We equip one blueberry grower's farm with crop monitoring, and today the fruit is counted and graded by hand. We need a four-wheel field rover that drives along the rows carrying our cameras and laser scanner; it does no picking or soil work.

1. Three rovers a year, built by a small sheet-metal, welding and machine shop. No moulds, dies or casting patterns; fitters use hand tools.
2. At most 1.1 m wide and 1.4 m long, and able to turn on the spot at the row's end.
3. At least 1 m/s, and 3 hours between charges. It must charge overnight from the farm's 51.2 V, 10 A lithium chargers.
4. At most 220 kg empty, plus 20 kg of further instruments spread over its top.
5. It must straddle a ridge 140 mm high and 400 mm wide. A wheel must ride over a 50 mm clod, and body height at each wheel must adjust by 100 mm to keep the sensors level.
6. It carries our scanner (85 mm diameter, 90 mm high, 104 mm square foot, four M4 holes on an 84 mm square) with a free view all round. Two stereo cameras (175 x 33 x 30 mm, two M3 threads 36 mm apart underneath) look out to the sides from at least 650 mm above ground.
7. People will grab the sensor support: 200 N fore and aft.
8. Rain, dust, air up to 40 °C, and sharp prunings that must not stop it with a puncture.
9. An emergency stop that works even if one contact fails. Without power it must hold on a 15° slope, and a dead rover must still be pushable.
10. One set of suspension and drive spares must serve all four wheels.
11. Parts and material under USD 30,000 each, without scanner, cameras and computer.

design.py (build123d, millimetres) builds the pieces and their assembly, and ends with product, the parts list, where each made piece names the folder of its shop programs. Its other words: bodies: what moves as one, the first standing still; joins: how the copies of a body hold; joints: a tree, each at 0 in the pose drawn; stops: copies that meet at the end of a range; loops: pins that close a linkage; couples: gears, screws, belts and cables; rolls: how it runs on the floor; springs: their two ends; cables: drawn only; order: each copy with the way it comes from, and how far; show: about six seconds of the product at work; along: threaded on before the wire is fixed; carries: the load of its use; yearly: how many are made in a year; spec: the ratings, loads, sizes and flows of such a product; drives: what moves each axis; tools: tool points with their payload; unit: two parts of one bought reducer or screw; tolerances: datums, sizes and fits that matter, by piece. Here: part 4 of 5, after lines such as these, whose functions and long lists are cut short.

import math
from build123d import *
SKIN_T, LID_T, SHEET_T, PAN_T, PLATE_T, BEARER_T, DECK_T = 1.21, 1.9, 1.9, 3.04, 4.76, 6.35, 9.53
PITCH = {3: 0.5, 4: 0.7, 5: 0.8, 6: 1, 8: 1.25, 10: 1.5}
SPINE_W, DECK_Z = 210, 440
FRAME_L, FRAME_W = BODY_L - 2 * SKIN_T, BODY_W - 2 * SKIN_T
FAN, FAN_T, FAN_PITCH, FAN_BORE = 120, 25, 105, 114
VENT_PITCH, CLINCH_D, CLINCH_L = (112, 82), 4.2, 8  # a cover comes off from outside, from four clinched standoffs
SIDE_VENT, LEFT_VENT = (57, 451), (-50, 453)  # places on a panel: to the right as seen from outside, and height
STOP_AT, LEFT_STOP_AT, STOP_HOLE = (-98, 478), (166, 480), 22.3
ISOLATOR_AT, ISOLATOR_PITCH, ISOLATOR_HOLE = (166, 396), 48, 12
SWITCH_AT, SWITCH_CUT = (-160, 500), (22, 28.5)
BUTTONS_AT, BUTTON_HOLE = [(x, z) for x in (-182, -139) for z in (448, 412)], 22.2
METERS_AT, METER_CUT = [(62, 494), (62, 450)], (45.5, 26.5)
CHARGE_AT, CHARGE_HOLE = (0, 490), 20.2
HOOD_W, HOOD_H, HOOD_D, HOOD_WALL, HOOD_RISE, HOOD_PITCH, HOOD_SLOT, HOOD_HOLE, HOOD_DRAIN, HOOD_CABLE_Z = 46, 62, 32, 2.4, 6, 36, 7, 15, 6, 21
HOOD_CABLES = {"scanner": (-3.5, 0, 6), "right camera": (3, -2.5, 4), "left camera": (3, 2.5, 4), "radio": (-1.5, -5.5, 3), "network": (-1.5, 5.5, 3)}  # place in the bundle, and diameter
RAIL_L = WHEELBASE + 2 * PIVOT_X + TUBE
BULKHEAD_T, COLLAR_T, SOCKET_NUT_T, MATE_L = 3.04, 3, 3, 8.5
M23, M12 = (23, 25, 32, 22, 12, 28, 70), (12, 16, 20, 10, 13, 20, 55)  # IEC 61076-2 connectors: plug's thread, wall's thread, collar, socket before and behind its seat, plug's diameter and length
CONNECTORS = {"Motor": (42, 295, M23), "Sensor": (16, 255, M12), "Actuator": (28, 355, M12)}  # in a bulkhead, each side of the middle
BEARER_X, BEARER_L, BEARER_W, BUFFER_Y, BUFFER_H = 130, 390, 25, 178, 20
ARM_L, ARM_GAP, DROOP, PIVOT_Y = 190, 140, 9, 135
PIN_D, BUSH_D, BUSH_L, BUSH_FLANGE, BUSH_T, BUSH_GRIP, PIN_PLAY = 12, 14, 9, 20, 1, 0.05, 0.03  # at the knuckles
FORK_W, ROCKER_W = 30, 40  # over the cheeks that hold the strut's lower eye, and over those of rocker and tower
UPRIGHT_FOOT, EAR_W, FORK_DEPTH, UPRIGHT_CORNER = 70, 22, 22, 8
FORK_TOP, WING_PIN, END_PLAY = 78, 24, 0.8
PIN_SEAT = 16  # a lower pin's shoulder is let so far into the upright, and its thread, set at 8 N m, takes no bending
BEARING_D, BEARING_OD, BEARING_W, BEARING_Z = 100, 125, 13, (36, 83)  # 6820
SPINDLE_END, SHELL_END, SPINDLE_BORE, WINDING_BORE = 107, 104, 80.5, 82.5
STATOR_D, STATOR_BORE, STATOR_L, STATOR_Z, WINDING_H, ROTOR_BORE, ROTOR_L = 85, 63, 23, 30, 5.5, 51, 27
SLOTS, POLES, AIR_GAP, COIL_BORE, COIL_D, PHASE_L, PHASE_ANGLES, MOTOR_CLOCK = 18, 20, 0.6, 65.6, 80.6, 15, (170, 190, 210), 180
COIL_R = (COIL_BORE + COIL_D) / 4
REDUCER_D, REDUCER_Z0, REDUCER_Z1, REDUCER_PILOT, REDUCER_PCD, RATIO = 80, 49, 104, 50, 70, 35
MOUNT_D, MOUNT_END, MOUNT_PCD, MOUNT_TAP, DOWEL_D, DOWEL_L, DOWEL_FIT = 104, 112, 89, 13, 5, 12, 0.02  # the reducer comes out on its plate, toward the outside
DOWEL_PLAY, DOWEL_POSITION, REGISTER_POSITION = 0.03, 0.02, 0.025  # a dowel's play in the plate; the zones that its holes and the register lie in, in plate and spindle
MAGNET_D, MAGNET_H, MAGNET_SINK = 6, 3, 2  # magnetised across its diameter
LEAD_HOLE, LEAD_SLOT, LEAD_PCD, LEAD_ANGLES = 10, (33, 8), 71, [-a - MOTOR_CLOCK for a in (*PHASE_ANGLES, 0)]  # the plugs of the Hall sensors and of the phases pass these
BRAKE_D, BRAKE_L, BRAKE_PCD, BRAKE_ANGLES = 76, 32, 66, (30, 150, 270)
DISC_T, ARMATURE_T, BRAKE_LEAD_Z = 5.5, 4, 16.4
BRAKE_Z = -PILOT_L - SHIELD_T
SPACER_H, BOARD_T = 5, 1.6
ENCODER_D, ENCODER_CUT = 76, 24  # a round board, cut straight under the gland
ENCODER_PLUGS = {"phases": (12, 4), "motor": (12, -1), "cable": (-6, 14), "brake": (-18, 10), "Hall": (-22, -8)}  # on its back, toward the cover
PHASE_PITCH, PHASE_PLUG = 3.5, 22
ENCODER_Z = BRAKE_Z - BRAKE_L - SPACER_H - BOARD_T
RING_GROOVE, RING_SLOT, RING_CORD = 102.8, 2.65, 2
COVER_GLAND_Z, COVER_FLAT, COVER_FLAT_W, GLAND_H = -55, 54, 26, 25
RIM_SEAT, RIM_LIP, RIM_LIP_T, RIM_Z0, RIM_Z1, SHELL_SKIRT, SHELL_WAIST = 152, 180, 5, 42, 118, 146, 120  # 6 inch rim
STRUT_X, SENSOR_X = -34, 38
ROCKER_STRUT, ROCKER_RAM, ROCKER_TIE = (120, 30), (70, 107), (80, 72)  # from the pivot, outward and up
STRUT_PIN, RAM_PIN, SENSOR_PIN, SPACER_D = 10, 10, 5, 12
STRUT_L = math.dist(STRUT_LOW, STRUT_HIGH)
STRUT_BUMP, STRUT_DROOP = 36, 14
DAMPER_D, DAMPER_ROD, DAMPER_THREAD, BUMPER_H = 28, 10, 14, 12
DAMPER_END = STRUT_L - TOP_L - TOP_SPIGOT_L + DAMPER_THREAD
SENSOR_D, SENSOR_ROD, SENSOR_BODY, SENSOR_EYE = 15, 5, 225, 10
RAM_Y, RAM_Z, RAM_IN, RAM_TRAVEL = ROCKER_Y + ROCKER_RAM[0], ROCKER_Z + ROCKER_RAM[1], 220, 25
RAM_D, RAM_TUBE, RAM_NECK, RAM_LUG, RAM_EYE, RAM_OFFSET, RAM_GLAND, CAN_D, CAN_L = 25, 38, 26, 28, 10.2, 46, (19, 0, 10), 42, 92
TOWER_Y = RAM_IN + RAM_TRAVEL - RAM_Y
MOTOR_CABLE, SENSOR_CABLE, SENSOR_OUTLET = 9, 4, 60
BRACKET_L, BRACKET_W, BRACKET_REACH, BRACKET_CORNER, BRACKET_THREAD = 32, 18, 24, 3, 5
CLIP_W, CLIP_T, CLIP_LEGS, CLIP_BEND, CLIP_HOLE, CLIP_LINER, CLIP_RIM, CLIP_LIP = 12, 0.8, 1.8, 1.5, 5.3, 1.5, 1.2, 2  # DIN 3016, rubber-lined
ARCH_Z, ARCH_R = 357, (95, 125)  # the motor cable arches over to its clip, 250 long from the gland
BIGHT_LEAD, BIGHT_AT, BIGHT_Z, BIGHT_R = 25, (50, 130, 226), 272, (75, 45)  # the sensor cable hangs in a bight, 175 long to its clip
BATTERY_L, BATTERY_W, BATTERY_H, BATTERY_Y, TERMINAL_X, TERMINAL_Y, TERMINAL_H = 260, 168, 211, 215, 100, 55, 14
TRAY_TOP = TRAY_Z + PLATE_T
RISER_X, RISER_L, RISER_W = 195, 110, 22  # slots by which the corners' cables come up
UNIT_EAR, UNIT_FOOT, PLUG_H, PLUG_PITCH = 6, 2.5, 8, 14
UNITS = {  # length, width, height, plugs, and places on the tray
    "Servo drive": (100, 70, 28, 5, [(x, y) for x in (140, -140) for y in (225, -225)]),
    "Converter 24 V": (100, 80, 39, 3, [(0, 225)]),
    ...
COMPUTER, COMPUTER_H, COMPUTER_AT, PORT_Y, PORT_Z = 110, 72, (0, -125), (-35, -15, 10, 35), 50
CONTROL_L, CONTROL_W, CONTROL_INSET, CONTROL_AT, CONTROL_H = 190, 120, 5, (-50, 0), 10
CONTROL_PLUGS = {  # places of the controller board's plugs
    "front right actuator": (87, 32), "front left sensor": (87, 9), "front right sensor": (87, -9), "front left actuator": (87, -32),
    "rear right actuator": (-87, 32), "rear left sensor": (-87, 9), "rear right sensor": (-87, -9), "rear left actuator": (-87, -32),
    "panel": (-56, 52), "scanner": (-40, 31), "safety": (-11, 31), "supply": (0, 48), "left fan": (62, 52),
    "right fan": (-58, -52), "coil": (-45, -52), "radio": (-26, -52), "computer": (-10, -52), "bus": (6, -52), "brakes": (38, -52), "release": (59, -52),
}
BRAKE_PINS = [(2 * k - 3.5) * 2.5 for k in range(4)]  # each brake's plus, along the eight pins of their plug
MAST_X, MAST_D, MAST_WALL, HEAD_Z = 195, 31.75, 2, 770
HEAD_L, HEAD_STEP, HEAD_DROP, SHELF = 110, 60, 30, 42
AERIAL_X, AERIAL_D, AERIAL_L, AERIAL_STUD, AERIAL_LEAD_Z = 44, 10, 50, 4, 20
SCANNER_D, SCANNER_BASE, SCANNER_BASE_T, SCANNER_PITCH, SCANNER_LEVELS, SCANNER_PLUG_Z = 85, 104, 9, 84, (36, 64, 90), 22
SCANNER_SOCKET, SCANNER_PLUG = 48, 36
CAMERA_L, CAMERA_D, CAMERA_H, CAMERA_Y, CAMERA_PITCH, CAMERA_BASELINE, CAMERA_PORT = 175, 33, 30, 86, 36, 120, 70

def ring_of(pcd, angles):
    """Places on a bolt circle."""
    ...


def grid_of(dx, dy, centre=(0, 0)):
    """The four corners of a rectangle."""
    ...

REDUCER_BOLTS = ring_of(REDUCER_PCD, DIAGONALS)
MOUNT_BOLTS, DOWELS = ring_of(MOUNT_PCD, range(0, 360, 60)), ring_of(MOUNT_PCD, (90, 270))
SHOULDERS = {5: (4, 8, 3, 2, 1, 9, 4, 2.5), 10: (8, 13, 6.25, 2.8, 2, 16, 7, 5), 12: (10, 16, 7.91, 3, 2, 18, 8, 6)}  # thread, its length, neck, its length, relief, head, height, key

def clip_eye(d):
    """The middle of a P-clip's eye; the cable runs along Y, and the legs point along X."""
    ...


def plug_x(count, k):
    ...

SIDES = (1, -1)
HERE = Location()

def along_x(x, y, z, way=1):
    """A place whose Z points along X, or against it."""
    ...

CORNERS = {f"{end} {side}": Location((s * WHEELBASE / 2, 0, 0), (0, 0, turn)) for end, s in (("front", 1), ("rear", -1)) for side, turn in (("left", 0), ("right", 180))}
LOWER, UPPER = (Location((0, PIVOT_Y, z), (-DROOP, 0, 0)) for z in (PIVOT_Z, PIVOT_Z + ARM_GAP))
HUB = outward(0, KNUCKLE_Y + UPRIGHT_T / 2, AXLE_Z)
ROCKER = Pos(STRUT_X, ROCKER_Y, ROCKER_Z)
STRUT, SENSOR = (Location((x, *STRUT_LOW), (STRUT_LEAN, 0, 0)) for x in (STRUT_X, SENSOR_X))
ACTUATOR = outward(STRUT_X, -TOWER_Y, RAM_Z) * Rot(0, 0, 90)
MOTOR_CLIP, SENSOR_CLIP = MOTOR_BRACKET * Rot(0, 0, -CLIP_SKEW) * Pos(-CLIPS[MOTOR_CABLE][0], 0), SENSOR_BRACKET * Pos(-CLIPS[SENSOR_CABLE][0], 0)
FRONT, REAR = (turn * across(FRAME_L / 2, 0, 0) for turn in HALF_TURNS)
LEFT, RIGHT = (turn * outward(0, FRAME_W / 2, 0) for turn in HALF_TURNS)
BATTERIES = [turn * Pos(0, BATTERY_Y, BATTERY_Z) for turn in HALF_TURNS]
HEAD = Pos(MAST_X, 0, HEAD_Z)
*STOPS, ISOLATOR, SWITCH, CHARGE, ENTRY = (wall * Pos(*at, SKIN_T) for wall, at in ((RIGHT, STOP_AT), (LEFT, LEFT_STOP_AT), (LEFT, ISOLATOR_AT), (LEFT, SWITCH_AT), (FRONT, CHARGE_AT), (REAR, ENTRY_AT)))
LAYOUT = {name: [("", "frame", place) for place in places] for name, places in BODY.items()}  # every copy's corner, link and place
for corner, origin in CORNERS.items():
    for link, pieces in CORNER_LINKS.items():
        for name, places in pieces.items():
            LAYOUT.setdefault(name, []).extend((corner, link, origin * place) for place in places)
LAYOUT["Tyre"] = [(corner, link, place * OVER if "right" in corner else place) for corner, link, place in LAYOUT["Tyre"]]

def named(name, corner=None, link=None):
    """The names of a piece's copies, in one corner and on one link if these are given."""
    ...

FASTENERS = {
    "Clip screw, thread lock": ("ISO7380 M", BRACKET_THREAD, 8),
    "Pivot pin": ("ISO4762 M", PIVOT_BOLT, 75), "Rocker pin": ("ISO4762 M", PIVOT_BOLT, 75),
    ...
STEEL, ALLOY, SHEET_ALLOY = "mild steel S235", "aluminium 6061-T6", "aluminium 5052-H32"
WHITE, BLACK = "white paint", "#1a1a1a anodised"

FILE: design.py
MADE = [
    (STEEL, WHITE, ("Bottom rail", "Top rail", "Post", "Cross tube", "Deck", "Nose plate", "Bulkhead", "Tray bearer", "Clip bracket", "Arm clevis", "Long angle", "Wide angle", "Corner angle", "Mast bearer", "Battery pan", "Battery stop")),
    (STEEL, WHITE, ("Arm eye", "Free arm eye", "Tip eye", "Wing eye", "Free wing eye", "Strut tab", "Sensor tab")),
    ("structural steel S355", WHITE, ("Lower loop", "Upper loop", "Wing")),
    (STEEL, "zinc steel", ("Rocker hub", "Rocker plate", "Rocker spacer", "Battery strap", "Head plate")),
    (STEEL, "black paint", ("Rocker clevis",)),
    ("galvanised steel DX51D", "zinc steel", ("Right panel", "Left panel", "Front wall", "Rear wall")),
    (SHEET_ALLOY, "aluminium", ("Floor", "Electronics tray")),
    (SHEET_ALLOY, "#9ccdf0 paint", ("Lid",)),
    (ALLOY, WHITE, ("Upright", "Mast socket", "Mast post")),
    ("aluminium 7075-T6", WHITE, ("Tower",)),
    (ALLOY, BLACK, ("Spindle", "Motor cover", "Hub shell", "Hub cover")),
    (ALLOY, "aluminium", ("Hub cap", "Strut top", "Bearing sleeve", "Reducer plate", "Instrument rail")),
    ("steel C45", "blackened steel", ("End shield", "Drive hub")),
    ("stainless steel 303", "stainless steel", ("Rotor shaft", "Sensor pin", "Pivot sleeve")),
    ("spring steel", "zinc steel", ("Spring",)),
    ("ASA", "#35d02c plastic", ("Vent cover",)),
    ("ASA", "black plastic", ("Cable hood",)),
    ("foam", "#2fb828 foam", ("Filter pad",)),  # open-cell polyurethane filter foam
    ("foam", "black foam", ("Lid gasket", "Battery cushion", "Battery liner")),  # closed-cell EPDM sponge
    ("FR4", "green", ("Controller board", "Encoder board")),
]


def thread(male, d, pitch, start, end):
    return {"male": male, "d": d, "pitch": pitch, "from": list(start), "to": list(end)}


def unit(sold_as, *parts):
    """The parts of a bought unit: name, material, finish, grams, and its threads if it has any."""
    return {name: {"bought": sold_as, "material": material, "finish": finish, "grams": grams, **({"threads": threads} if threads else {})} for name, material, finish, grams, *threads in parts}

def shoulder_unit(name, d, length, grams):
    size, tail, _, neck, *_ = SHOULDERS[d]
    return unit(f"shoulder screw {d} x {length}, M{size}, {'ISO 7379, ' * (d > 5)}12.9, zinc flake", (name, "alloy steel 12.9", "zinc steel", grams, thread(True, size, PITCH[size], (0, 0, -neck), (0, 0, -tail))))


def connector_units(name, kind, socket_grams, nut_grams, plug_grams):
    size = mate, d, _, nose, *_ = CONNECTORS[name][2]
    inside = size is M12
    socket = (f"{name} socket", "brass", "nickel", socket_grams, thread(True, d, 1.5, (0, 0, 0), (0, 0, 10)), thread(not inside, mate, 1, (0, 0, nose - MATE_L), (0, 0, nose)))
    return {
        **unit(f"circular connector M{mate} {kind}, panel, rear mount, with leads", socket, (f"{name} socket nut", "brass", "nickel", nut_grams, thread(False, d, 1.5, (0, 0, 0), (0, 0, SOCKET_NUT_T)))),
        **unit(f"circular cable plug M{mate} {kind}, straight", (f"{name} plug", "brass", "nickel", plug_grams, thread(inside, mate, 1, (0, 0, 0), (0, 0, MATE_L))))}


CASED = {  # what each unit on the tray is sold as, its finish and its grams
    "Servo drive": ("servo drive 20-80 V, 15 A, 40 A peak, CANopen, safe torque off with two inputs", "dark grey paint", 280),
    "Converter 24 V": ("DC-DC converter 36-72 V to 24 V, 20 A, with enable input", "aluminium", 480),
    "Converter 12 V": ("DC-DC converter 36-72 V to 12 V, 10 A, with enable input", "aluminium", 280),
    "Converter 5 V": ("DC-DC converter 36-72 V to 5 V, 5 A, with enable input", "black plastic", 90),
    "Main fuse": ("covered holder with fuses of 100 A and 15 A, 80 V", "black plastic", 80),
    "Contactor": ("DC contactor 100 A, 80 V, coil 24 V 4 W, with precharge stage and mirror contact", "black plastic", 220),
    "Distribution block": ("two-pole distribution block 125 A, 80 V, five ways fused at 30 A, covered", "grey plastic", 145),
    "Brake chopper": ("shunt regulator 62 V, 12 A, with finned resistor and thermal switch", "aluminium", 480),
    "Safety relay": ("emergency stop relay 24 V, two channels, monitored reset, three force-guided contacts 6 A", "yellow plastic", 190),
    "Fuse block": ("blade fuse block 80 V, four ways of 15 A with return bar, covered", "black plastic", 110),
    "Ethernet switch": ("gigabit Ethernet switch, 5 V 3 W", "dark grey paint", 160),
    "Scanner interface": ("interface box for the laser scanner, 24 V", "black plastic", 150),
    "Inertial unit": ("inertial measuring unit, USB, 5 V", "orange plastic", 30),
    "Radio receiver": ("radio control receiver 2.4 GHz, 5 V, with aerial socket", "black plastic", 15),
}
PIECES = {
    **{name: {"folder": name.lower().replace(" ", "_"), "material": material, "finish": finish} for material, finish, names in MADE for name in names},
    "Left vent cover": {"folder": "vent_cover", "material": "ASA", "finish": "black plastic"},
    "Left filter pad": {"folder": "filter_pad", "material": "foam", "finish": "black foam"},
    **{name: {"bought": standard + "x".join(map(str, size))} for name, (standard, *size) in FASTENERS.items()},
    "Wheel bolt": {"bought": "ISO7380 M8x16", "finish": "blackened steel"},
    "Rim screw": {"bought": "ISO7380 M5x30", "finish": "blackened steel"},
    "Shaft bearing inner ring": {"bought": "BEARING 6001"}, "Shaft bearing outer ring": {"bought": "BEARING 6001"},
    "Pilot ring": {"bought": f"ORING {RING_GROOVE}x{RING_CORD}"}, "Magnet": {"bought": f"MAGNET {MAGNET_D}x{MAGNET_H}"},
    "Motor gland": {"bought": "GLAND M16"}, "Plate dowel": {"bought": f"ISO2338 {DOWEL_D}x{DOWEL_L}"}, "Vent standoff": {"bought": f"STANDOFF M3x{CLINCH_L}"},
    **connector_units("Motor", "hybrid, 3 pins 30 A and 10 pins 2 A", 60, 7, 110), **connector_units("Sensor", "A, 3 pins, 4 A", 20, 2.7, 23), **connector_units("Actuator", "B, 5 pins, 4 A", 21, 2.7, 23),
    **shoulder_unit("Upper knuckle pin", PIN_D, FORK_TOP + EAR_W, 112), **shoulder_unit("Lower knuckle pin", PIN_D, WING_PIN + PIN_SEAT, 59),
    **shoulder_unit("Strut pin", STRUT_PIN, FORK_W, 33), **shoulder_unit("Upper strut pin", STRUT_PIN, ROCKER_W, 39),
    **shoulder_unit("Actuator pin", RAM_PIN, ROCKER_W, 39), **shoulder_unit("Sensor screw", SENSOR_PIN, SENSOR_EYE, 4),
    **unit("tractor-tread tyre 4.00-6, foam-filled", ("Tyre", "rubber", "#2b2826 rubber", 4600)),
    **unit("frameless torque motor 85 x 23, bore 51, 2.4 N m, Hall sensors, wound for 2200 rpm at 48 V, 14.5 A", ("Stator", "laminated silicon steel", "steel", 291), ("Windings", "copper, potted", "copper", 170),
           ("Motor leads", "copper wire in ptfe, glass-epoxy board", "green", 3.5), ("Rotor", "steel ring with neodymium magnets", "nickel", 191)),
    **unit(f"build-in planetary reducer {REDUCER_D} x {REDUCER_Z1 - REDUCER_Z0} for torque only, without motor adapter, two stages, {RATIO}:1, 80 N m, 160 N m peak",
           ("Reducer case", "steel", "blackened steel", 1150, *(thread(False, 6, 1, (x, y, REDUCER_Z1), (x, y, REDUCER_Z1 - 12)) for x, y in REDUCER_BOLTS)),
           ("Reducer input", "steel", "steel", 50), ("Reducer output", "steel", "steel", 700)),
    **unit("spring-applied brake 2 N m, 24 V, bore 10, 76 x 32", ("Brake body", STEEL, "zinc steel", 471), ("Brake armature", STEEL, "grey steel", 126), ("Brake disc", "steel hub, aluminium disc with linings", "black linings", 53)),
    **unit("sealed ball bearing 61820-2RS C3, 100 x 125 x 13, 18.3 kN", ("Wheel bearing inner ring", "bearing steel", "ground steel", 127), ("Wheel bearing outer ring", "bearing steel", "ground steel", 180)),
    **unit("rotary shaft seal 110 x 130 x 12, type AS, nbr", ("Hub seal", "rubber", "black rubber", 100)),
    **unit("shaft wear sleeve 110 x 13, wall 0.28, ground free of lead", ("Seal track", "stainless steel", "ground steel", 10)),
    "Circlip": {"bought": "shaft circlip DIN 471 100 x 3, groove 96.5 x 3.15", "material": "spring steel", "finish": "blackened spring steel", "grams": 51},
    **unit("parallel key DIN6885 A 3 x 3 x 12, steel C45", ("Shaft key", "steel C45", "steel", 0.8)),
    **unit("parallel key DIN6885 A 8 x 7 x 32, steel C45", ("Output key", "steel C45", "steel", 13)),
    **unit("aluminium round spacer M4 x 5, plain, outside 8", ("Encoder spacer", "aluminium", "aluminium", 0.5)),
    **unit("thick washer DIN 7349, 5.3 x 15 x 2", ("Lid spacer", "stainless steel 304", "stainless steel", 2.4)),
    **unit("flanged plain bush 12 x 14 x 9, flange 20, plastic", ("Bush", "acetal (POM)", "grey plastic", 0.8)),
    **unit("flanged plain bush 16 x 18 x 12, flange 24, plastic", ("Pivot bush", "filled pa6 with solid lubricant", "dark grey plastic", 1.2)),
    **unit("round nylon spacer 10.2 x 18 x 5", ("Strut ring", "PA6", "black plastic", 1)),
    **unit("round nylon spacer 10.2 x 18 x 2.5", ("Rod ring", "PA6", "black plastic", 0.5)),
    **unit("wrapped composite bush 10 x 12 x 15", ("Strut bush", "mild steel strip with sintered bronze and PTFE lining", "tin-plated steel", 3.9)),
    **unit("hydraulic damper 28 mm with spring seat, stroke 60, rod M10", ("Damper body", "steel", "brass", 420),
           ("Damper rod", "steel", "chrome", 110, thread(True, DAMPER_ROD, 1.5, (0, 0, DAMPER_END - DAMPER_THREAD), (0, 0, DAMPER_END)))),
    **unit("bump stop for a 10 mm damper rod, 24 x 12", ("Bump stop", "rubber", "black rubber", 5)),
    **unit("electric linear actuator 24 V, 6000 N, 5 mm/s, stroke 50, with end switches and potentiometer 10 kOhm",
           ("Actuator housing", "aluminium and zinc", WHITE, 760), ("Actuator motor", "steel", WHITE, 525), ("Actuator rod", "stainless steel", "chrome", 370)),
    **unit("linear potentiometer with rod eyes, stroke 75, 5 kOhm", ("Travel sensor body", "aluminium", "aluminium", 95), ("Travel sensor rod", "stainless steel", "chrome", 25)),
    **unit("lithium iron phosphate battery 25.6 V 50 Ah with protection board and thermistor", ("Battery", "ABS", "black plastic", 12000)),
    **unit("rubber buffer mount 20 x 20 M6, stud 18 mm and tapped hole", ("Tray buffer", "rubber", "black rubber", 18, thread(True, 6, 1, (0, 0, 0), (0, 0, -18)), thread(False, 6, 1, (0, 0, BUFFER_H), (0, 0, BUFFER_H - 6)))),
    **unit("male-female hexagon standoff M3 x 10 + 6, 5.5 across flats, brass", ("Board standoff", "brass", "brass", 2.2, thread(True, 3, 0.5, (0, 0, -0.75), (0, 0, -6)), thread(False, 3, 0.5, (0, 0, CONTROL_H), (0, 0, CONTROL_H - 6)))),
    **{name: {"bought": sold_as, "material": "plastic" if "plastic" in finish else "aluminium", "finish": finish, "grams": grams} for name, (sold_as, finish, grams) in CASED.items()},
    **unit("embedded computer with graphics processor, 12 V 60 W", ("Computer", "aluminium", "dark grey paint", 870)),
    **unit("fan 120 x 120 x 25 with closed corners, 24 V 4 W, 135 m3/h", ("Fan frame", "PBT-GF30", "black plastic", 105), ("Fan rotor", "PBT-GF30", "black plastic", 50)),
    **unit("mushroom stop button 40 mm for a 22 mm hole, latching, two break contacts 24 V 10 A", ("Stop body", "PA6", "dark red plastic", 9, thread(True, 22, 1, (0, 0, 0), (0, 0, -13))), ("Stop head", "PA6", "red plastic", 15),
           ("Stop nut", "PA6", "black plastic", 2, thread(False, 22, 1, (0, 0, 0), (0, 0, 6))), ("Stop contacts", "PA6", "black plastic", 25)),
    **unit("rotary handle on a plate 64 x 64, for the load-break switch", ("Isolator plate", "PA6", "yellow plastic", 22), ("Isolator knob", "PA6", "red plastic", 28)),
    **unit("load-break switch 100 A, 80 V DC", ("Isolator body", "PA6", "black plastic", 190, *(thread(False, 4, 0.7, (x, y, 0), (x, y, -12)) for x, y in grid_of(ISOLATOR_PITCH, ISOLATOR_PITCH)))),
    **unit("lit rocker switch 31 x 25, cut-out 28.5 x 22, 2-pole, 16 A, lamp 24 V", ("Switch housing", "PA6", "black plastic", 11), ("Switch rocker", "PC", "red plastic", 4)),
    **unit("white momentary push button for a 22 mm hole, 24 V 5 A", ("Push button", "stainless steel 304", "white plastic", 34, thread(True, 22, 1, (0, 0, 0), (0, 0, -16))), ("Button nut", "brass", "nickel", 5, thread(False, 22, 1, (0, 0, 0), (0, 0, 3)))),
    **unit("digital panel meter 48 x 29, 0-100 V DC", ("Meter", "ABS", "black plastic", 20)),
    **unit("round charging socket 20 mm, 4 shrouded poles, 60 V 20 A", ("Charge socket", "zinc", "nickel", 19, thread(True, 20, 1, (0, 0, 0), (0, 0, -16))), ("Socket nut", "brass", "nickel", 2.4, thread(False, 20, 1, (0, 0, 0), (0, 0, 2)))),
    **unit("slit rubber grommet for a 20 mm hole, for five cables of 3 to 6, 1.5 mm panel", ("Grommet", "rubber", "black rubber", 2)),
    **unit(f"P-clip {MOTOR_CABLE} mm, band {CLIP_W} wide, rubber-lined steel, M{BRACKET_THREAD}", ("Large P-clip", "zinc steel", "zinc steel", 5.2), ("Large P-clip liner", "rubber", "black rubber", 1)),
    **unit(f"P-clip {SENSOR_CABLE} mm, band {CLIP_W} wide, rubber-lined steel, M{BRACKET_THREAD}", ("Small P-clip", "zinc steel", "zinc steel", 3.9), ("Small P-clip liner", "rubber", "black rubber", 0.5)),
    "Clip washer": {"bought": f"ISO7089 M{BRACKET_THREAD}"},
    **unit("spinning laser scanner 85 mm, 64 lines, 24 V 18 W, with foot plate and plug", ("Scanner base", "aluminium", "aluminium", 290), ("Scanner window", "PC", "black plastic", 150), ("Scanner cap", "aluminium", "aluminium", 120), ("Scanner plug", "TPE", "black rubber", 20)),
    **unit("stub aerial 2.4 GHz, 10 x 50, stud M4, with coaxial lead", ("Aerial", "ABS", "dark grey plastic", 12, thread(True, 4, 0.7, (0, 0, 0), (0, 0, -AERIAL_STUD)))),
    **unit("stereo camera 175 x 30 x 33, baseline 120, USB, 5 V 2 W", ("Camera", "aluminium", "black paint", 166, *(thread(False, 3, 0.5, (s * CAMERA_PITCH / 2, 0, 0), (s * CAMERA_PITCH / 2, 0, 7)) for s in SIDES))),
}


# ---------------------------------------------------------------- Joins
def each_to_each(kind, firsts, seconds):
    return [[a, b, kind] for a in firsts for b in seconds]


def in_turn(kind, firsts, seconds):
    """The firsts are shared out evenly among the seconds."""
    return [[a, seconds[k * len(seconds) // len(firsts)], kind] for k, a in enumerate(firsts)]


def corner_joins(corner):
    def of(name, link=None):
        return named(name, corner, link)

    side = slice(0, 1) if "left" in corner else slice(1, 2)
    bottom, top = named("Bottom rail")[side], named("Top rail")[side]
    lower_eyes, upper_eyes = (of("Arm eye", link) + of("Free arm eye", link) for link in ("lower arm", "upper arm"))
    wing_eyes = of("Wing eye") + of("Free wing eye")
    return [
        *each_to_each("weld", of("Post"), bottom + top), *each_to_each("weld", of("Arm clevis")[:2], bottom), *in_turn("weld", of("Arm clevis")[2:], of("Post")[:2]),
        *in_turn("weld", of("Clip bracket"), [of("Post")[2], of("Post")[0]]),
        *each_to_each("weld", lower_eyes + of("Wing") + of("Strut tab") + of("Sensor tab"), of("Lower loop")), *in_turn("weld", wing_eyes, of("Wing")),
        *each_to_each("weld", upper_eyes + of("Tip eye"), of("Upper loop")), *each_to_each("weld", of("Rocker plate"), of("Rocker hub")),
        *in_turn("press", of("Pivot bush"), lower_eyes + upper_eyes + of("Rocker hub")), *in_turn("press", of("Bush"), wing_eyes + of("Tip eye")),
        *each_to_each("press", of("Seal track") + of("Plate dowel"), of("Spindle")),
        *each_to_each("press", of("Wheel bearing outer ring") + of("Hub seal") + of("Tyre"), of("Hub shell")), *each_to_each("press", of("Shaft bearing inner ring"), of("Rotor shaft")),
        *in_turn("press", of("Hub cap") + of("Strut bush") + of("Bump stop"), of("Hub cover") + of("Strut top") + of("Damper rod")),
        *in_turn("glue", of("Stator"), of("Spindle")), *each_to_each("glue", of("Rotor") + of("Magnet"), of("Rotor shaft")), *in_turn("snap", of("Circlip"), of("Spindle")),
    ]


# Every metal thread that has no lock nut is set with removable locking compound, which also seals the tapped holes
# of lid and hubs, and the face between hub shell and hub cover has flange sealant; both are left out of the joins
LONG, WIDE, RAILS = named("Long angle"), named("Wide angle"), named("Bottom rail") + named("Top rail")
JOINS = [
    *each_to_each("weld", named("Cross tube") + WIDE[:2], named("Bottom rail")), *each_to_each("weld", named("Deck") + named("Tray bearer"), named("Top rail")),
    *each_to_each("weld", named("Nose plate") + named("Bulkhead"), RAILS), *each_to_each("weld", LONG[:2] + named("Battery pan"), WIDE[:2]),
    *each_to_each("weld", LONG[2:], WIDE[2:] + named("Mast bearer")), ["Mast bearer-1", WIDE[3], "weld"],
    *in_turn("weld", named("Battery stop"), named("Battery pan")), *in_turn("glue", named("Battery cushion") + named("Battery liner"), named("Battery strap") + named("Battery pan")),
    *in_turn("weld", named("Corner angle"), WIDE[:2]), *in_turn("weld", named("Corner angle"), WIDE[:1:-1]),
    *each_to_each("snap", named("Meter") + named("Switch housing"), named("Left panel")), ["Grommet-1", "Rear wall-1", "snap"],
    *in_turn("press", named("Vent standoff"), ["Right panel-1", "Left panel-1", *2 * ["Front wall-1"], *2 * ["Rear wall-1"]]),
    *each_to_each("glue", ["Scanner base-1", "Scanner cap-1"], ["Scanner window-1"]),  # the scanner comes sealed from its maker
    *(join for corner in CORNERS for join in corner_joins(corner)),
]


def dowel_pattern(register, z):
    """The tolerances of the register and the dowels' holes, at which spindle and reducer plate meet."""
    face, skin = [BEARING_D / 2 - 2, 0, SPINDLE_END], [register / 2, 0, (REDUCER_Z1 + SPINDLE_END) / 2]
    holes = [{"at": [round(x, 3), round(y, 3), z], "size": "H7", "position": DOWEL_POSITION} for x, y in DOWELS]
    return {"datums": [face, skin], "features": [{"at": skin, "position": REGISTER_POSITION}, *holes]}


# ---------------------------------------------------------------- Axes
def point(place, *at):
    return [round(v, 3) for v in (place * Pos(*at)).position] if at else point(place, 0, 0, 0)


def way_of(place, *way):
    return [round(v, 4) for v in (Location((0, 0, 0), place.orientation) * Pos(*way)).position]


def body(corner, link):
    return link if link == "frame" else f"{corner} {link}"


AXES = [  # name, type, the link it is on, the link it moves, its place in a corner with Z along the axis, and more
    ("wishbone", "hinge", "frame", "lower arm", LOWER * along_x(0, 0, 0), {}),
    ("upper wishbone", "hinge", "frame", "upper arm", UPPER * along_x(0, 0, 0), {}),
    ("knuckle", "hinge", "lower arm", "upright", LOWER * along_x(0, ARM_L, 0), {}),
    ("rocking", "hinge", "frame", "rocker", ROCKER * along_x(0, 0, 0), {}),
    ("actuator swing", "hinge", "frame", "actuator", along_x(STRUT_X, -TOWER_Y, RAM_Z), {}),
    ("height", "slide", "actuator", "ram", ACTUATOR, {"range": [-RAM_TRAVEL, RAM_TRAVEL]}),  # the actuator's whole stroke: 110 mm of ride height
    ("strut swing", "hinge", "lower arm", "damper", STRUT * along_x(0, 0, 0), {}),
    ("strut", "slide", "damper", "strut top", STRUT, {"range": [-STRUT_BUMP, STRUT_DROOP]}),
    ("sensor swing", "hinge", "lower arm", "sensor", SENSOR * along_x(0, 0, 0), {}),
    ("sensor travel", "slide", "sensor", "sensor rod", SENSOR, {}),
]
LOOP_PINS = [("upper arm", "upright", UPPER * Pos(0, ARM_L, 0)), ("ram", "rocker", ROCKER * Pos(0, *ROCKER_RAM)), ("strut top", "rocker", STRUT * Pos(0, 0, STRUT_L)), ("sensor rod", "rocker", SENSOR * Pos(0, 0, STRUT_L))]
JOINTS = [
    *({"name": f"{corner} {name}", "type": kind, "on": body(corner, on), "moves": body(corner, moves), "at": point(origin * place), "axis": way_of(origin * place, 0, 0, 1), **more}
      for corner, origin in CORNERS.items() for name, kind, on, moves, place, more in AXES),
    *({"name": f"{corner} {name}", "type": "hinge", "on": body(corner, "upright"), "moves": body(corner, moves), "at": point(origin * HUB, 0, 0, (RIM_Z0 + RIM_Z1) / 2), "axis": [0, 1, 0]}
      for corner, origin in CORNERS.items() for name, moves in (("drive", "wheel"), ("motor", "rotor"))),
    # The fans' rotors, the lit switch and the four buttons move inside their bought units and have no joints
    {"name": "isolator", "type": "hinge", "on": "frame", "moves": "isolator knob", "at": point(ISOLATOR), "axis": [0, -1, 0], "range": [-90, 0], "holds_by": ["Isolator knob-1", "Isolator plate-1"]},
    *({"name": f"{side} stop", "type": "slide", "on": "frame", "moves": f"{side} stop head", "at": point(STOPS[k]), "axis": [0, way, 0], "range": [0, 5], "holds_by": [f"Stop head-{k + 1}", f"Stop body-{k + 1}"]}
      for k, (side, way) in enumerate((("right", 1), ("left", -1)))),
]
MOTOR_NM, MOTOR_PEAK, MOTOR_RPM, GEAR_YIELD = 2.4, 4.6, 2200, 0.94  # the servo drives are limited to 28 A, which spares reducer and tyre
RAM_N, RAM_SPEED = 3000, 5  # at the H-bridges' limit of 2.4 A; the screw holds 6000 N
PAYLOAD_KG = 20


# ---------------------------------------------------------------- Order of assembly
X, Y, Z = (1, 0, 0), (0, 1, 0), (0, 0, 1)
NX, NY, NZ = (-1, 0, 0), (0, -1, 0), (0, 0, -1)
FIRST, SECOND, LOW, HIGH, LAST = slice(0, 1), slice(1, 2), slice(0, 2), slice(2, 4), slice(-1, None)


def bring(names, way=Z, travel=60, corner=None, link=None, pick=slice(None)):
    """Steps that bring a piece's copies in along one of its own axes; further names are parts of the same unit, or go in with it."""
    first, *others = [names] if isinstance(names, str) else names
    rows = list(zip(named(first, corner, link), *(named(other, corner, link) for other in others)))[pick]
    steps = {}
    for row in rows:
        place = LAYOUT[first][int(row[0].rsplit("-")[-1]) - 1][2]
        steps.setdefault(tuple(way_of(place, *way)), []).extend(row)
    return [{"put": put, "from": list(source), "travel": travel} for source, put in steps.items()]


def aside(name, steps, *path):
    """A group that is built on the bench, and then brought in along a path."""
    return [{"group": name, "steps": steps}, {"put": ["@" + name], "path": [list(move) for move in path]}]


def bench_work(corner):
    """A corner's sub-assemblies, each with the steps that fit it."""
    origin = CORNERS[corner]

    def fit(names, way=Z, travel=60, link=None, pick=slice(None)):
        return bring(names, way, travel, corner, link, pick)

    def group(name, steps, place, *way):
        return aside(f"{corner} {name}", steps, way_of(origin * place, *way))

    def from_side(name, travel, pick=slice(None)):
        """A pin is carried in from the rover's side, then pushed home."""
        return [{"put": step["put"], "path": [[travel * v for v in step["from"]], way_of(origin, 0, 300, 0)]} for step in fit(name, pick=pick)]

    def bushed(link, sleeves):
        return fit("Bush", travel=30, link=link) + fit("Pivot bush", travel=30, link=link) + fit("Pivot sleeve", pick=sleeves)

    small, large = ("Shaft bearing inner ring", "Shaft bearing outer ring"), ("Wheel bearing outer ring", "Wheel bearing inner ring")
    rotor = fit("Rotor shaft") + fit("Rotor", travel=90) + fit(small, NZ, pick=FIRST) + fit(small, pick=SECOND) + fit("Shaft key", travel=30, pick=FIRST) + fit("Magnet", travel=20)
    shell = fit("Hub shell") + fit(large, NZ, pick=FIRST) + fit("Bearing sleeve") + fit(large, pick=SECOND) + fit("Hub seal", NZ)
    cover = fit("Motor cover") + fit("Pilot ring", travel=30, pick=FIRST) + fit("Motor gland", travel=30)
    reducer = fit(("Reducer case", "Reducer input", "Reducer output")) + fit("Reducer plate") + fit("Reducer screw")
    sun_key = {"put": named("Shaft key", corner)[SECOND], "path": [way_of(origin * HUB, 0, 10, 0), way_of(origin * HUB, 0, 0, 70)]}
    drive = [
        *fit("Spindle"), *fit("Seal track", travel=110), *fit("Plate dowel", travel=20), *fit("Pilot ring", NZ, 30, pick=SECOND), *fit(("Stator", "Windings", "Motor leads")), *group("rotor set", rotor, HUB, 0, 0, -110),
        *fit("End shield", NZ), *fit("Shield screw"), *fit(("Brake body", "Brake armature", "Brake disc")), *fit("Encoder spacer"), *fit("Encoder board", NZ), *fit("Brake screw"),
        *group("shell set", shell, HUB, 0, 0, 130), *fit("Circlip"), sun_key, *group("reducer set", reducer, HUB, 0, 0, 80), *fit("Plate screw"), *fit("Output key", travel=90), *fit("Drive hub"),
        *fit("Upright", NZ), *fit("Spindle screw"), *group("cover set", cover, HUB, 0, 0, -60), *fit("Cover screw")]
    lower = [
        *fit("Lower loop"), *fit(("Arm eye", "Free arm eye"), NY, link="lower arm"), *fit("Wing", Y), *fit(("Wing eye", "Free wing eye"), Y), *fit("Strut tab", Y), *fit("Sensor tab", Y), *bushed("lower arm", LOW),
        *group("wheel drive", drive, HERE, 0, 160, 0), *fit("Lower knuckle pin", travel=70)]
    upper = fit("Upper loop") + fit(("Arm eye", "Free arm eye"), NY, link="upper arm") + fit("Tip eye", Y) + bushed("upper arm", HIGH)
    rocker = fit("Rocker hub") + fit("Rocker plate", NZ, pick=FIRST) + fit("Rocker plate", pick=SECOND) + fit("Rocker spacer", NX) + fit("Tie screw") + fit("Tie nut") + bushed("rocker", LAST)
    top = fit("Strut top") + fit("Strut bush", travel=30)
    strut = fit(("Damper body", "Damper rod")) + fit("Bump stop") + fit("Spring", travel=170) + group("strut top set", top, STRUT, 0, 0, 40)
    return {
        "lower arm": group("lower wishbone set", lower, HERE, 0, 80, 0) + from_side("Pivot pin", 200, LOW) + fit("Pivot nut", travel=25, pick=LOW),
        "upper arm": [
            *aside(f"{corner} upper wishbone set", upper, (0, 0, 40), way_of(origin, 0, 260, 0)),
            *from_side("Pivot pin", 200, HIGH), *fit("Pivot nut", travel=25, pick=HIGH), *from_side("Upper knuckle pin", 118)],
        "rocker": group("rocker set", rocker, HERE, 0, 0, 80),
        "strut": group("strut set", strut, STRUT, 0, 0, 200),
        "hub cover": group("hub cover set", fit("Hub cover") + fit("Hub cap"), HUB, 0, 0, 80),  # the cap is pressed in while the cover lies on an anvil
    }


BENCH = {corner: bench_work(corner) for corner in CORNERS}


def at_each_corner(job):
    return [step for work in BENCH.values() for step in work[job]]


def filters(first, count, pick, fan_steps=(), pad="Filter pad", cover="Vent cover"):
    """A wall's standoffs, its fan if it has one, and its filters; first counts among all the vents."""
    screws = slice(4 * first, 4 * (first + count))
    return [*bring("Vent standoff", NZ, 20, pick=screws), *fan_steps, *bring(pad, pick=pick), *bring(cover, pick=pick), *bring("Vent screw", pick=screws)]


def fan(k):
    screws = slice(4 * k, 4 + 4 * k)
    return [*bring(("Fan frame", "Fan rotor"), NZ, pick=slice(k, k + 1)), *bring("Fan screw", pick=screws), *bring("Fan nut", pick=screws)]


def round_corner(name, travel, *onward):
    """Steps that carry a connector into the spine, and push it home along its axis."""
    return [{"put": step["put"], "path": [[travel * v for v in step["from"]], list(onward)]} for step in bring(name)]


def battery(k, pick):
    """Liner, battery and strap go in from the side, over the pan's lip."""
    path = [[0, 0, 30], [0, SIDES[k] * 260, 0]]
    strap = aside(f"strap set {k + 1}", bring("Battery strap", pick=pick) + bring("Battery cushion", NZ, pick=pick), *path)
    return [*({"put": named(name)[pick], "path": path} for name in ("Battery liner", "Battery")), *strap, {"put": named("Strap screw")[2 * k:2 * k + 2], "path": path}]


def close_clip(name, corner, pick):
    """A clip is laid round its cable, and screwed down once the loop has its length."""
    return bring((name, f"{name} liner"), corner=corner) + bring("Clip washer", corner=corner, pick=pick) + bring("Clip screw, thread lock", corner=corner, pick=pick)


ORDER = [
    {"put": LONG[:1]}, *bring("Wide angle", Z, pick=LOW), *bring("Long angle", NY, pick=SECOND), *bring("Battery pan"), *bring("Battery stop"), *bring("Bottom rail"), *bring("Cross tube"), *bring("Bulkhead", Y, 260),
    *bring("Post", NX), *bring("Clip bracket"), *bring("Top rail", X, RAIL_L), *bring("Deck"), *bring("Nose plate"), *bring("Tray bearer"), *bring("Arm clevis"),
    *bring("Corner angle", X), *bring("Wide angle", NZ, pick=HIGH), *bring("Long angle", NZ, pick=HIGH), *bring("Mast bearer"),
    *bring("Mast socket", pick=FIRST), *bring("Foot screw"), *bring("Mast post"), *bring("Clocking screw", pick=FIRST), *bring("Mast set screw", pick=FIRST),
    *(step for name in CONNECTORS for step in (*round_corner(f"{name} socket", -60, 0, 500, 0), *bring(f"{name} socket nut", travel=30))),
    *at_each_corner("lower arm"), *at_each_corner("strut"), *bring("Strut pin"), *bring("Strut nut", travel=20),
    *bring("Rocker clevis"), *bring("Clevis screw"), *at_each_corner("rocker"), *bring("Rocker pin", travel=85), *bring("Rocker nut", travel=25), *bring("Tower"), *bring("Tower screw"),
    *bring("Strut ring", Y, 40), *bring("Upper strut pin"), *bring("Sensor pin", travel=20), *bring(("Travel sensor body", "Travel sensor rod"), X, 20), *bring("Sensor screw", travel=30),
    *bring(("Actuator housing", "Actuator motor", "Actuator rod"), X, 110), *bring("Rod ring", Y, 40), *bring("Actuator pin"), *bring("Actuator nut", travel=15),
    *(step for name in CONNECTORS for step in round_corner(f"{name} plug", 120, 0, 0, -400)),
    *(step for corner in CORNERS for step in close_clip("Large P-clip", corner, FIRST) + close_clip("Small P-clip", corner, SECOND)), *at_each_corner("upper arm"),
    *battery(0, FIRST), *battery(1, SECOND), *bring("Tray buffer"),
    *aside("tray set", [*bring("Electronics tray"), *(step for name in (*UNITS, "Computer") for step in bring(name)), *bring("Unit screw"), *bring("Board standoff"), *bring("Controller board"), *bring("Board screw")], (0, -700, 0)),
    *bring("Tray screw"), *bring("Floor", NZ), *bring("Floor screw"),
    *aside("front set", [*bring("Front wall"), *filters(2, 2, slice(1, 3)), *bring("Charge socket"), *bring("Socket nut")], (20, 0, 0), (0, 0, 420)),
    *aside("rear set", [*bring("Rear wall"), *filters(4, 2, slice(3, 5)), *bring("Grommet"), *bring("Cable hood"), *bring("Hood screw")], (-20, 0, 0), (0, 0, 420)),
    *aside("right set", [*bring("Right panel"), *filters(0, 1, FIRST, fan(0)), *bring(("Stop body", "Stop head"), pick=FIRST), *bring("Stop nut", pick=FIRST), *bring("Stop contacts", NZ, pick=FIRST)], (0, -80, 0)),
    *aside("left set", [
        *bring("Left panel"), *filters(1, 1, FIRST, fan(1), "Left filter pad", "Left vent cover"), *bring("Isolator body", NZ), *bring(("Isolator plate", "Isolator knob")), *bring("Isolator screw"),
        *bring(("Stop body", "Stop head"), pick=SECOND), *bring("Stop nut", pick=SECOND), *bring("Stop contacts", NZ, pick=SECOND),
        *bring(("Switch housing", "Switch rocker")), *bring("Push button"), *bring("Button nut"), *bring("Meter")], (0, 80, 0)),
    *bring("Wall screw", travel=20), *bring("Lid gasket"), *bring("Lid spacer"),
    *aside("head set", [
        *bring("Head plate"), *bring("Mast socket", pick=SECOND), *bring("Head screw"), *bring("Camera"), *bring("Camera screw"),
        *bring(("Scanner base", "Scanner window", "Scanner cap", "Scanner plug")), *bring("Scanner screw")], (0, 0, 60)),
    *bring("Clocking screw", pick=SECOND), *bring("Mast set screw", pick=SECOND), *bring("Aerial"), {"put": named("Lid"), "path": [[0, 0, 55], [-160, 0, 0], [0, 0, 300]]}, *bring("Lid screw"), *bring("Instrument rail"), *bring("Rail screw"),
    *(step for corner in CORNERS for step in bring("Tyre", NZ if "right" in corner else Z, 140, corner)), *at_each_corner("hub cover"), *bring("Rim screw"), *bring("Wheel bolt"),
]


# ---------------------------------------------------------------- Cables
BEND = 3.4  # radius of a cable's bend, in diameters
LOOM = (524, 532, 540, 548)  # heights at which leads cross the tray


def stations(d, corners, on="frame"):
    """Points and directions along straight runs with bends between them; a corner's fourth number is a wider bend's radius."""
    points = [Vector(*c[:3]) for c in corners]
    ways = [(b - a).normalized() for a, b in zip(points, points[1:])]
    marks = [(points[0], ways[0])]
    for row, here, before, after in zip(corners[1:], points[1:], ways, ways[1:]):
        back = (row[3] if len(row) > 3 else BEND * d) * math.tan(math.radians(before.get_angle(after)) / 2)
        marks += [(here - before * back, before), (here + after * back, after)]
    return [[on, [round(v, 2) for v in at], [round(v, 3) for v in way]] for at, way in marks + [(points[-1], ways[-1])]]


def cable(d, through, colour="black"):
    return {"d": d, "finish": f"{colour} rubber", "through": through}


def drop(end, level):
    """From the loom down to a plug."""
    return [(*end[:2], LOOM[level]), end]


def lead(d, start, end, colour="black"):
    """Each end is given from the loom toward its plug."""
    return cable(d, stations(d, start[::-1] + end), colour)


def plug(name, k, level, copy=0):
    _, _, high, count, places = UNITS[name]
    return drop((places[copy][0] + plug_x(count, k), places[copy][1], TRAY_TOP + high + PLUG_H), level)


def board_plug(name, level, aside=0):
    return drop((CONTROL_AT[0] + CONTROL_PLUGS[name][0] + aside, CONTROL_AT[1] + CONTROL_PLUGS[name][1], TRAY_TOP + CONTROL_H + BOARD_T), level)


def port(side, k, level=3):
    x, y, z = COMPUTER_AT[0] + side * (COMPUTER / 2 + PLUG_H), COMPUTER_AT[1] + PORT_Y[k], TRAY_TOP + PORT_Z
    return [*drop((x + side * 16, y, z), level), (x, y, z)]


def behind(wall, x, z, depth, reach, level):
    """From the loom down a wall's inside, and into a device's back."""
    return [*drop(point(wall, x, z, -reach), level), point(wall, x, z, SKIN_T - depth)]


def terminal(battery, side):
    return point(BATTERIES[battery], side * TERMINAL_X, TERMINAL_Y, BATTERY_H + TERMINAL_H)


def battery_lead(battery, side, x, y):
    """From the loom down past the tray's edge, and under it to a terminal."""
    end = terminal(battery, side)
    return [*drop((x, y, end[2] + 30), 3), (*end[:2], end[2] + 30), end]

def corner_cables(k, corner):
    origin, end, left = CORNERS[corner], 1 if "front" in corner else -1, 1 if "left" in corner else -1

    def at_wall(name, side=1, aside=0):
        """A connector's two ends: its plug's outside the body, and its socket's inside."""
        y, z, (*_, nose, tail, _, length) = CONNECTORS[name]
        return [(end * (FRAME_L / 2 - BULKHEAD_T + x), side * left * (y + aside), z) for x in (nose - MATE_L + length, -tail)]

    def in_line(d, clip, z):
        """The point at that height on the line through a clip's eye."""
        eye, way = Vector(*point(clip, *clip_eye(d))), Vector(*way_of(clip, *Y))
        return tuple(eye + way * (z - eye.Z) / way.Z)

    def service_loop(d, links, *corners):
        """Free from its start to its clip; the end of each bend is drawn on the link that it keeps pace with."""
        marks = stations(d, [(*point(origin, *c[:3]), *c[3:]) for c in corners])[::2]
        return [[body(corner, link), at, way] for link, (_, at, way) in zip(links, marks)]

    def to_plug(d, name, *corners):
        """From a clip on, the cable lies still in the spine."""
        return stations(d, [*(point(origin, *c) for c in corners), at_wall(name)[0]])

    def motor_cable(d):
        """Gland and clip hold an arch between strut and travel sensor, which takes up the wheel's whole travel."""
        gland, clip = point(HUB, 0, COVER_FLAT + GLAND_H, COVER_GLAND_Z), point(MOTOR_CLIP, *clip_eye(d))
        arch = service_loop(d, ("upright", "damper", "frame"), gland, (*gland[:2], ARCH_Z, ARCH_R[0]), (*in_line(d, MOTOR_CLIP, ARCH_Z), ARCH_R[1]), clip)
        start = [body(corner, "upright"), point(origin * HUB, 0, ENCODER_CUT, COVER_GLAND_Z), way_of(HUB, *Y)]
        return cable(d, [start, *arch, *to_plug(d, "Motor", clip, in_line(d, MOTOR_CLIP, CONNECTORS["Motor"][1]))])

    def sensor_cable(d):
        """It hangs from the sensor's outlet, rises through its clip, and turns down behind the bracket."""
        outlet, ahead = (point(SENSOR, 0, -SENSOR_D / 2 - run, SENSOR_OUTLET) for run in (0, BIGHT_LEAD))
        clip, (y, z, _) = point(SENSOR_CLIP, *clip_eye(d)), CONNECTORS["Sensor"]
        bight = service_loop(d, ("sensor", "lower arm", "frame", "frame"), outlet, (*ahead, BIGHT_R[0]), (*BIGHT_AT, BIGHT_R[1]), (*clip[:2], BIGHT_Z, BIGHT_R[1]), clip)
        x, back, top = clip[0], clip[1] - (2 * BEND + 1) * d, clip[2] + BRACKET_W / 2 + BEND * d
        return cable(d, bight + to_plug(d, "Sensor", clip, (*clip[:2], top), (x, back, top), (x, back, z), (x, y, z)))

    def rising(d, socket, last, colour="black"):
        """From a socket up through the tray."""
        return cable(d, stations(d, [socket, (end * RISER_X, *socket[1:]), (end * RISER_X, socket[1], last[0][2]), *last]), colour)

    def riding(d, link, place, *corners):
        return stations(d, [point(origin * place, *c) for c in corners], body(corner, link))

    def past_brake(angle, z, *last):
        """From the motor through the end shield, round the brake and the encoder board's edge, and into a plug."""
        (near,), (far,) = ring_of(2 * COIL_R, [angle]), ring_of(BRAKE_D + 10, [angle])
        return cable(2, riding(2, "upright", HUB, (*near, z), (*near, BRAKE_Z - 2), (*far, BRAKE_Z - 8), (*far, on_board + 12), *((x, y, on_board) for x, y in last)), "orange")

    motor_end, on_board = STATOR_Z - STATOR_L - WINDING_H, ENCODER_Z - 3
    (phase_x, phase_y), (hall_x, hall_y), (brake_x, brake_y) = map(ENCODER_PLUGS.get, ("motor", "Hall", "brake"))
    pins, mouth = [phase_x + s * PHASE_PITCH for s in (1, 0, -1)], phase_y - PHASE_PLUG
    ram_y, ram_z, _ = CONNECTORS["Actuator"]
    return [
        motor_cable(MOTOR_CABLE),
        rising(8, at_wall("Motor")[1], plug("Servo drive", 2 + 2 * end, 3, k)),
        rising(3, at_wall("Motor", aside=-6)[1], board_plug("brakes", 2, BRAKE_PINS[k]), "red"),
        *(past_brake(angle, motor_end - PHASE_L, (x + 25, mouth + 9), (x + 13, mouth - 8), (x, mouth - 8), (x, mouth)) for angle, x in zip(LEAD_ANGLES, pins)),
        past_brake(LEAD_ANGLES[3], motor_end - 2.5, (hall_x - 18, hall_y - 10), (hall_x - 12, hall_y - 18), (hall_x, hall_y - 18), (hall_x, hall_y)),
        cable(2, riding(2, "upright", HUB, (0, BRAKE_D / 2 - 3, BRAKE_Z - BRAKE_LEAD_Z), (0, 44, BRAKE_Z - BRAKE_LEAD_Z), (brake_x, 40, on_board), (brake_x, brake_y, on_board)), "red"),
        sensor_cable(SENSOR_CABLE),
        rising(3, at_wall("Sensor")[1], board_plug(f"{corner} sensor", 0)),
        cable(6, riding(6, "actuator", ACTUATOR, RAM_GLAND, (RAM_GLAND[0], 0, -42), (-62, 0, -42)) + stations(6, [
            point(origin, -50, -150, 420), point(origin, -50, -150, ram_z), point(origin, -50, -ram_y, ram_z), at_wall("Actuator", -1)[0]])),
        rising(5, at_wall("Actuator", -1)[1], board_plug(f"{corner} actuator", 1)),
        lead(7, plug("Distribution block", (6, 5, 3, 4)[k], 2), plug("Servo drive", 2 - 2 * end, 2, k), "red"),
    ]


def mast_cable(name, start, last):
    """Joins the bundle that arches over the lid, and goes down through the hood; its start is given on the head plate."""
    aside, up, d = HOOD_CABLES[name]
    x, y, z = point(ENTRY, aside, up, HOOD_CABLE_Z - up)
    gathered = (50, HOOD_CABLES["scanner"][0] - aside, HEAD_Z + SCANNER_PLUG_Z - up, 80)
    return cable(d, stations(d, [*(point(HEAD, *at) for at in start), gathered, (x + 86 - up, y, 735 - up, 180), (x, y, 635, 130), (x, y, z), (x + 48, y, z), (x + 48, y, last[0][2]), *last]))


def panel_lead(k, end):
    """From one of the left panel's devices."""
    x, z, depth = PANEL_DEVICES[k]
    return lead(3, behind(LEFT, x, z, depth, 45 + 4 * k, 1), end, "blue")


PANEL_DEVICES = [(*SWITCH_AT, 17), *((x, z, 30) for x, z in BUTTONS_AT), (*METERS_AT[1], 20)]
DRIVE_CHAIN = ((1, 0), (0, 2), (2, 3))
CAMERA_Z, AERIAL_Z = CAMERA_H / 2 - HEAD_DROP, -PLATE_T - AERIAL_LEAD_Z
# Rails: 51.2 V from the two batteries in series, 100 A fuse, isolator (16 mm2). The charging socket (20 A) has its own 15 A fuse and thin-walled 2.5 mm2 leads ahead of the isolator, so the rover charges switched off.
# Behind the contactor, 51.2 V, 50 A (limited to 100 A for seconds) to the four servo drives and the brake chopper (30 A fuse and 4 mm2 each), which takes what full or cold batteries refuse.
# Before the contactor, the fuse block feeds the battery meter and three converters: 24 V 20 A, 12 V 10 A, 5 V 5 A. The lit switch works their enable inputs, and so turns everything off.
# Each servo drive (15 A, 40 A peak): one hybrid cable, plugged at bulkhead and hub, to its wheel's motor (14.5 A, 28 A peak) with Hall sensors and encoder board (5 V); it also has the brake's cores.
# Controller board, 24 V, 13.6 A at most, fused by branches: 10 A and a relay for four H-bridges (limited to 2.4 A) to the actuators; 5 A for the safety relay, and behind it 1 A for each brake (0.6 A)
# and 0.5 A for the contactor's coil (0.2 A); 2 A for the scanner; 2 A for two fans (0.2 A); 2 A for logic, panel lamp and 24 V meter.
# It reads the actuators' potentiometers and the travel sensors, which together give each wheel's height, three buttons and the radio receiver, and has a serial line to the computer and CAN to the drives.
# Each of the safety relay's two channels runs through one contact of both stop buttons, in series; the buttons' leads meet in the relay's plug.
# The relay's first contact feeds one input of the drives' safe torque off. Its third feeds its second, by a link between their terminals, and the second feeds the other input, the brakes, the contactor's coil and the actuators' relay.
# It resets only by the first white button, and only while the contactor's mirror contact shows it open.
# The brakes' relay rests on the charging socket's other two poles: 24 V from outside opens the brakes of a dead rover, which can then be pushed.
# 12 V feeds the computer, 5 V the Ethernet switch; the cameras and the inertial unit hang on the computer's USB; the radio receiver and the computer have an aerial each on the mast.
# A cable is drawn as one line with all its cores, without the service loop in the motor cover, and those that are lashed together cross each other in the loom
CABLES = [
    *(run for k, corner in enumerate(CORNERS) for run in corner_cables(k, corner)),
    cable(7, stations(7, [terminal(0, 1), (*terminal(0, 1)[:2], DECK_Z + 7), (*terminal(1, -1)[:2], DECK_Z + 7), terminal(1, -1)]), "red"),
    lead(7, battery_lead(0, -1, -TERMINAL_X, 325), plug("Main fuse", 1, 3), "red"),
    lead(7, battery_lead(1, 1, -50, -305), plug("Distribution block", 1, 3)),
    lead(7, plug("Main fuse", 0, 2), behind(LEFT, ISOLATOR_AT[0] + 12, ISOLATOR_AT[1] + 12, 50 + SKIN_T, 77, 2), "red"),
    lead(7, plug("Contactor", 0, 2), behind(LEFT, ISOLATOR_AT[0] - 12, ISOLATOR_AT[1] + 12, 50 + SKIN_T, 77, 2), "red"),
    lead(7, plug("Contactor", 4, 1), plug("Distribution block", 2, 1), "red"),
    lead(5, plug("Distribution block", 0, 2), plug("Brake chopper", 0, 2), "red"),
    lead(5, plug("Contactor", 1, 1), plug("Fuse block", 0, 1), "red"),
    lead(5, plug("Distribution block", 1, 0), plug("Fuse block", 1, 0)),
    *(lead(3, start, behind(FRONT, CHARGE_AT[0] + dx, CHARGE_AT[1], 16, 34, 3), colour)
      for start, dx, colour in ((plug("Main fuse", 2, 3), 4, "red"), (plug("Distribution block", 1, 3), 0, "black"), (board_plug("release", 3), -4, "orange"))),
    lead(3, plug("Fuse block", 5, 1), behind(LEFT, *METERS_AT[0], 20, 45, 1), "red"),
    *(lead(4, plug("Fuse block", k, 3), plug(name, 0, 3), "red") for k, name in ((2, "Converter 24 V"), (3, "Converter 12 V"), (4, "Converter 5 V"))),
    panel_lead(0, plug("Converter 24 V", 1, 1)),
    *(lead(3, plug(a, 1, 2), plug(b, 1, 2), "blue") for a, b in (("Converter 24 V", "Converter 5 V"), ("Converter 5 V", "Converter 12 V"))),
    lead(6, plug("Converter 24 V", 2, 3), board_plug("supply", 3), "red"),
    lead(4, board_plug("scanner", 3), plug("Scanner interface", 0, 3), "red"),
    lead(4, plug("Converter 12 V", 2, 3), port(1, 0), "red"),
    lead(3, plug("Converter 5 V", 2, 2), plug("Ethernet switch", 2, 2), "red"),
    lead(3, plug("Contactor", 2, 0), board_plug("coil", 0), "blue"),
    *(lead(5, behind(wall, *at, 47, 68, level), plug("Safety relay", 4, level), "yellow") for wall, at, level in ((RIGHT, STOP_AT, 2), (LEFT, LEFT_STOP_AT, 3))),
    lead(4, plug("Safety relay", 0, 1), board_plug("safety", 1), "yellow"),
    lead(3, plug("Safety relay", 1, 2), plug("Contactor", 3, 2), "yellow"),
    panel_lead(1, plug("Safety relay", 3, 1)),
    lead(3, plug("Safety relay", 2, 0), plug("Servo drive", 2, 0, 1), "yellow"),
    *(lead(3, plug("Servo drive", 2, 0, a), plug("Servo drive", 2, 0, b), "yellow") for a, b in DRIVE_CHAIN),
    *(lead(3, behind(wall, x, z + FAN_BORE / 2 + 1.5, FAN_T + SKIN_T, 45, 3), board_plug(name, 3)) for wall, (x, z), name in ((RIGHT, SIDE_VENT, "right fan"), (LEFT, LEFT_VENT, "left fan"))),
    *(panel_lead(k, board_plug("panel", 1)) for k in (0, 2, 3, 4, 5)),
    lead(4, board_plug("bus", 3), plug("Servo drive", 1, 3, 1), "violet"),
    *(lead(4, plug("Servo drive", 3, 3, a), plug("Servo drive", 1, 3, b), "violet") for a, b in DRIVE_CHAIN),
    lead(3, plug("Radio receiver", 1, 0), board_plug("radio", 0), "grey"),
    lead(4, board_plug("computer", 3), port(-1, 3), "grey"),
    lead(4, plug("Inertial unit", 0, 3), port(1, 3), "grey"),
    lead(4, plug("Ethernet switch", 0, 3), port(1, 1), "blue"),
    lead(4, plug("Ethernet switch", 1, 3), plug("Scanner interface", 2, 3), "blue"),
    mast_cable("scanner", [(-SCANNER_SOCKET - SCANNER_PLUG, 0, SCANNER_PLUG_Z)], plug("Scanner interface", 1, 2)),
    *(mast_cable(name, [(-CAMERA_PORT, s * (CAMERA_Y - CAMERA_D / 2), CAMERA_Z), (-CAMERA_PORT, s * 25, CAMERA_Z)], port(-1, k)) for k, (name, s) in enumerate((("right camera", -1), ("left camera", 1)))),
    mast_cable("radio", [(-AERIAL_X - AERIAL_D / 2, 0, AERIAL_Z), (-CAMERA_PORT, 0, AERIAL_Z)], plug("Radio receiver", 0, 2)),
    mast_cable("network", [(AERIAL_X, -AERIAL_D / 2, AERIAL_Z), (AERIAL_X, -32, AERIAL_Z), (-CAMERA_PORT, -32, AERIAL_Z)], port(-1, 2)),
]
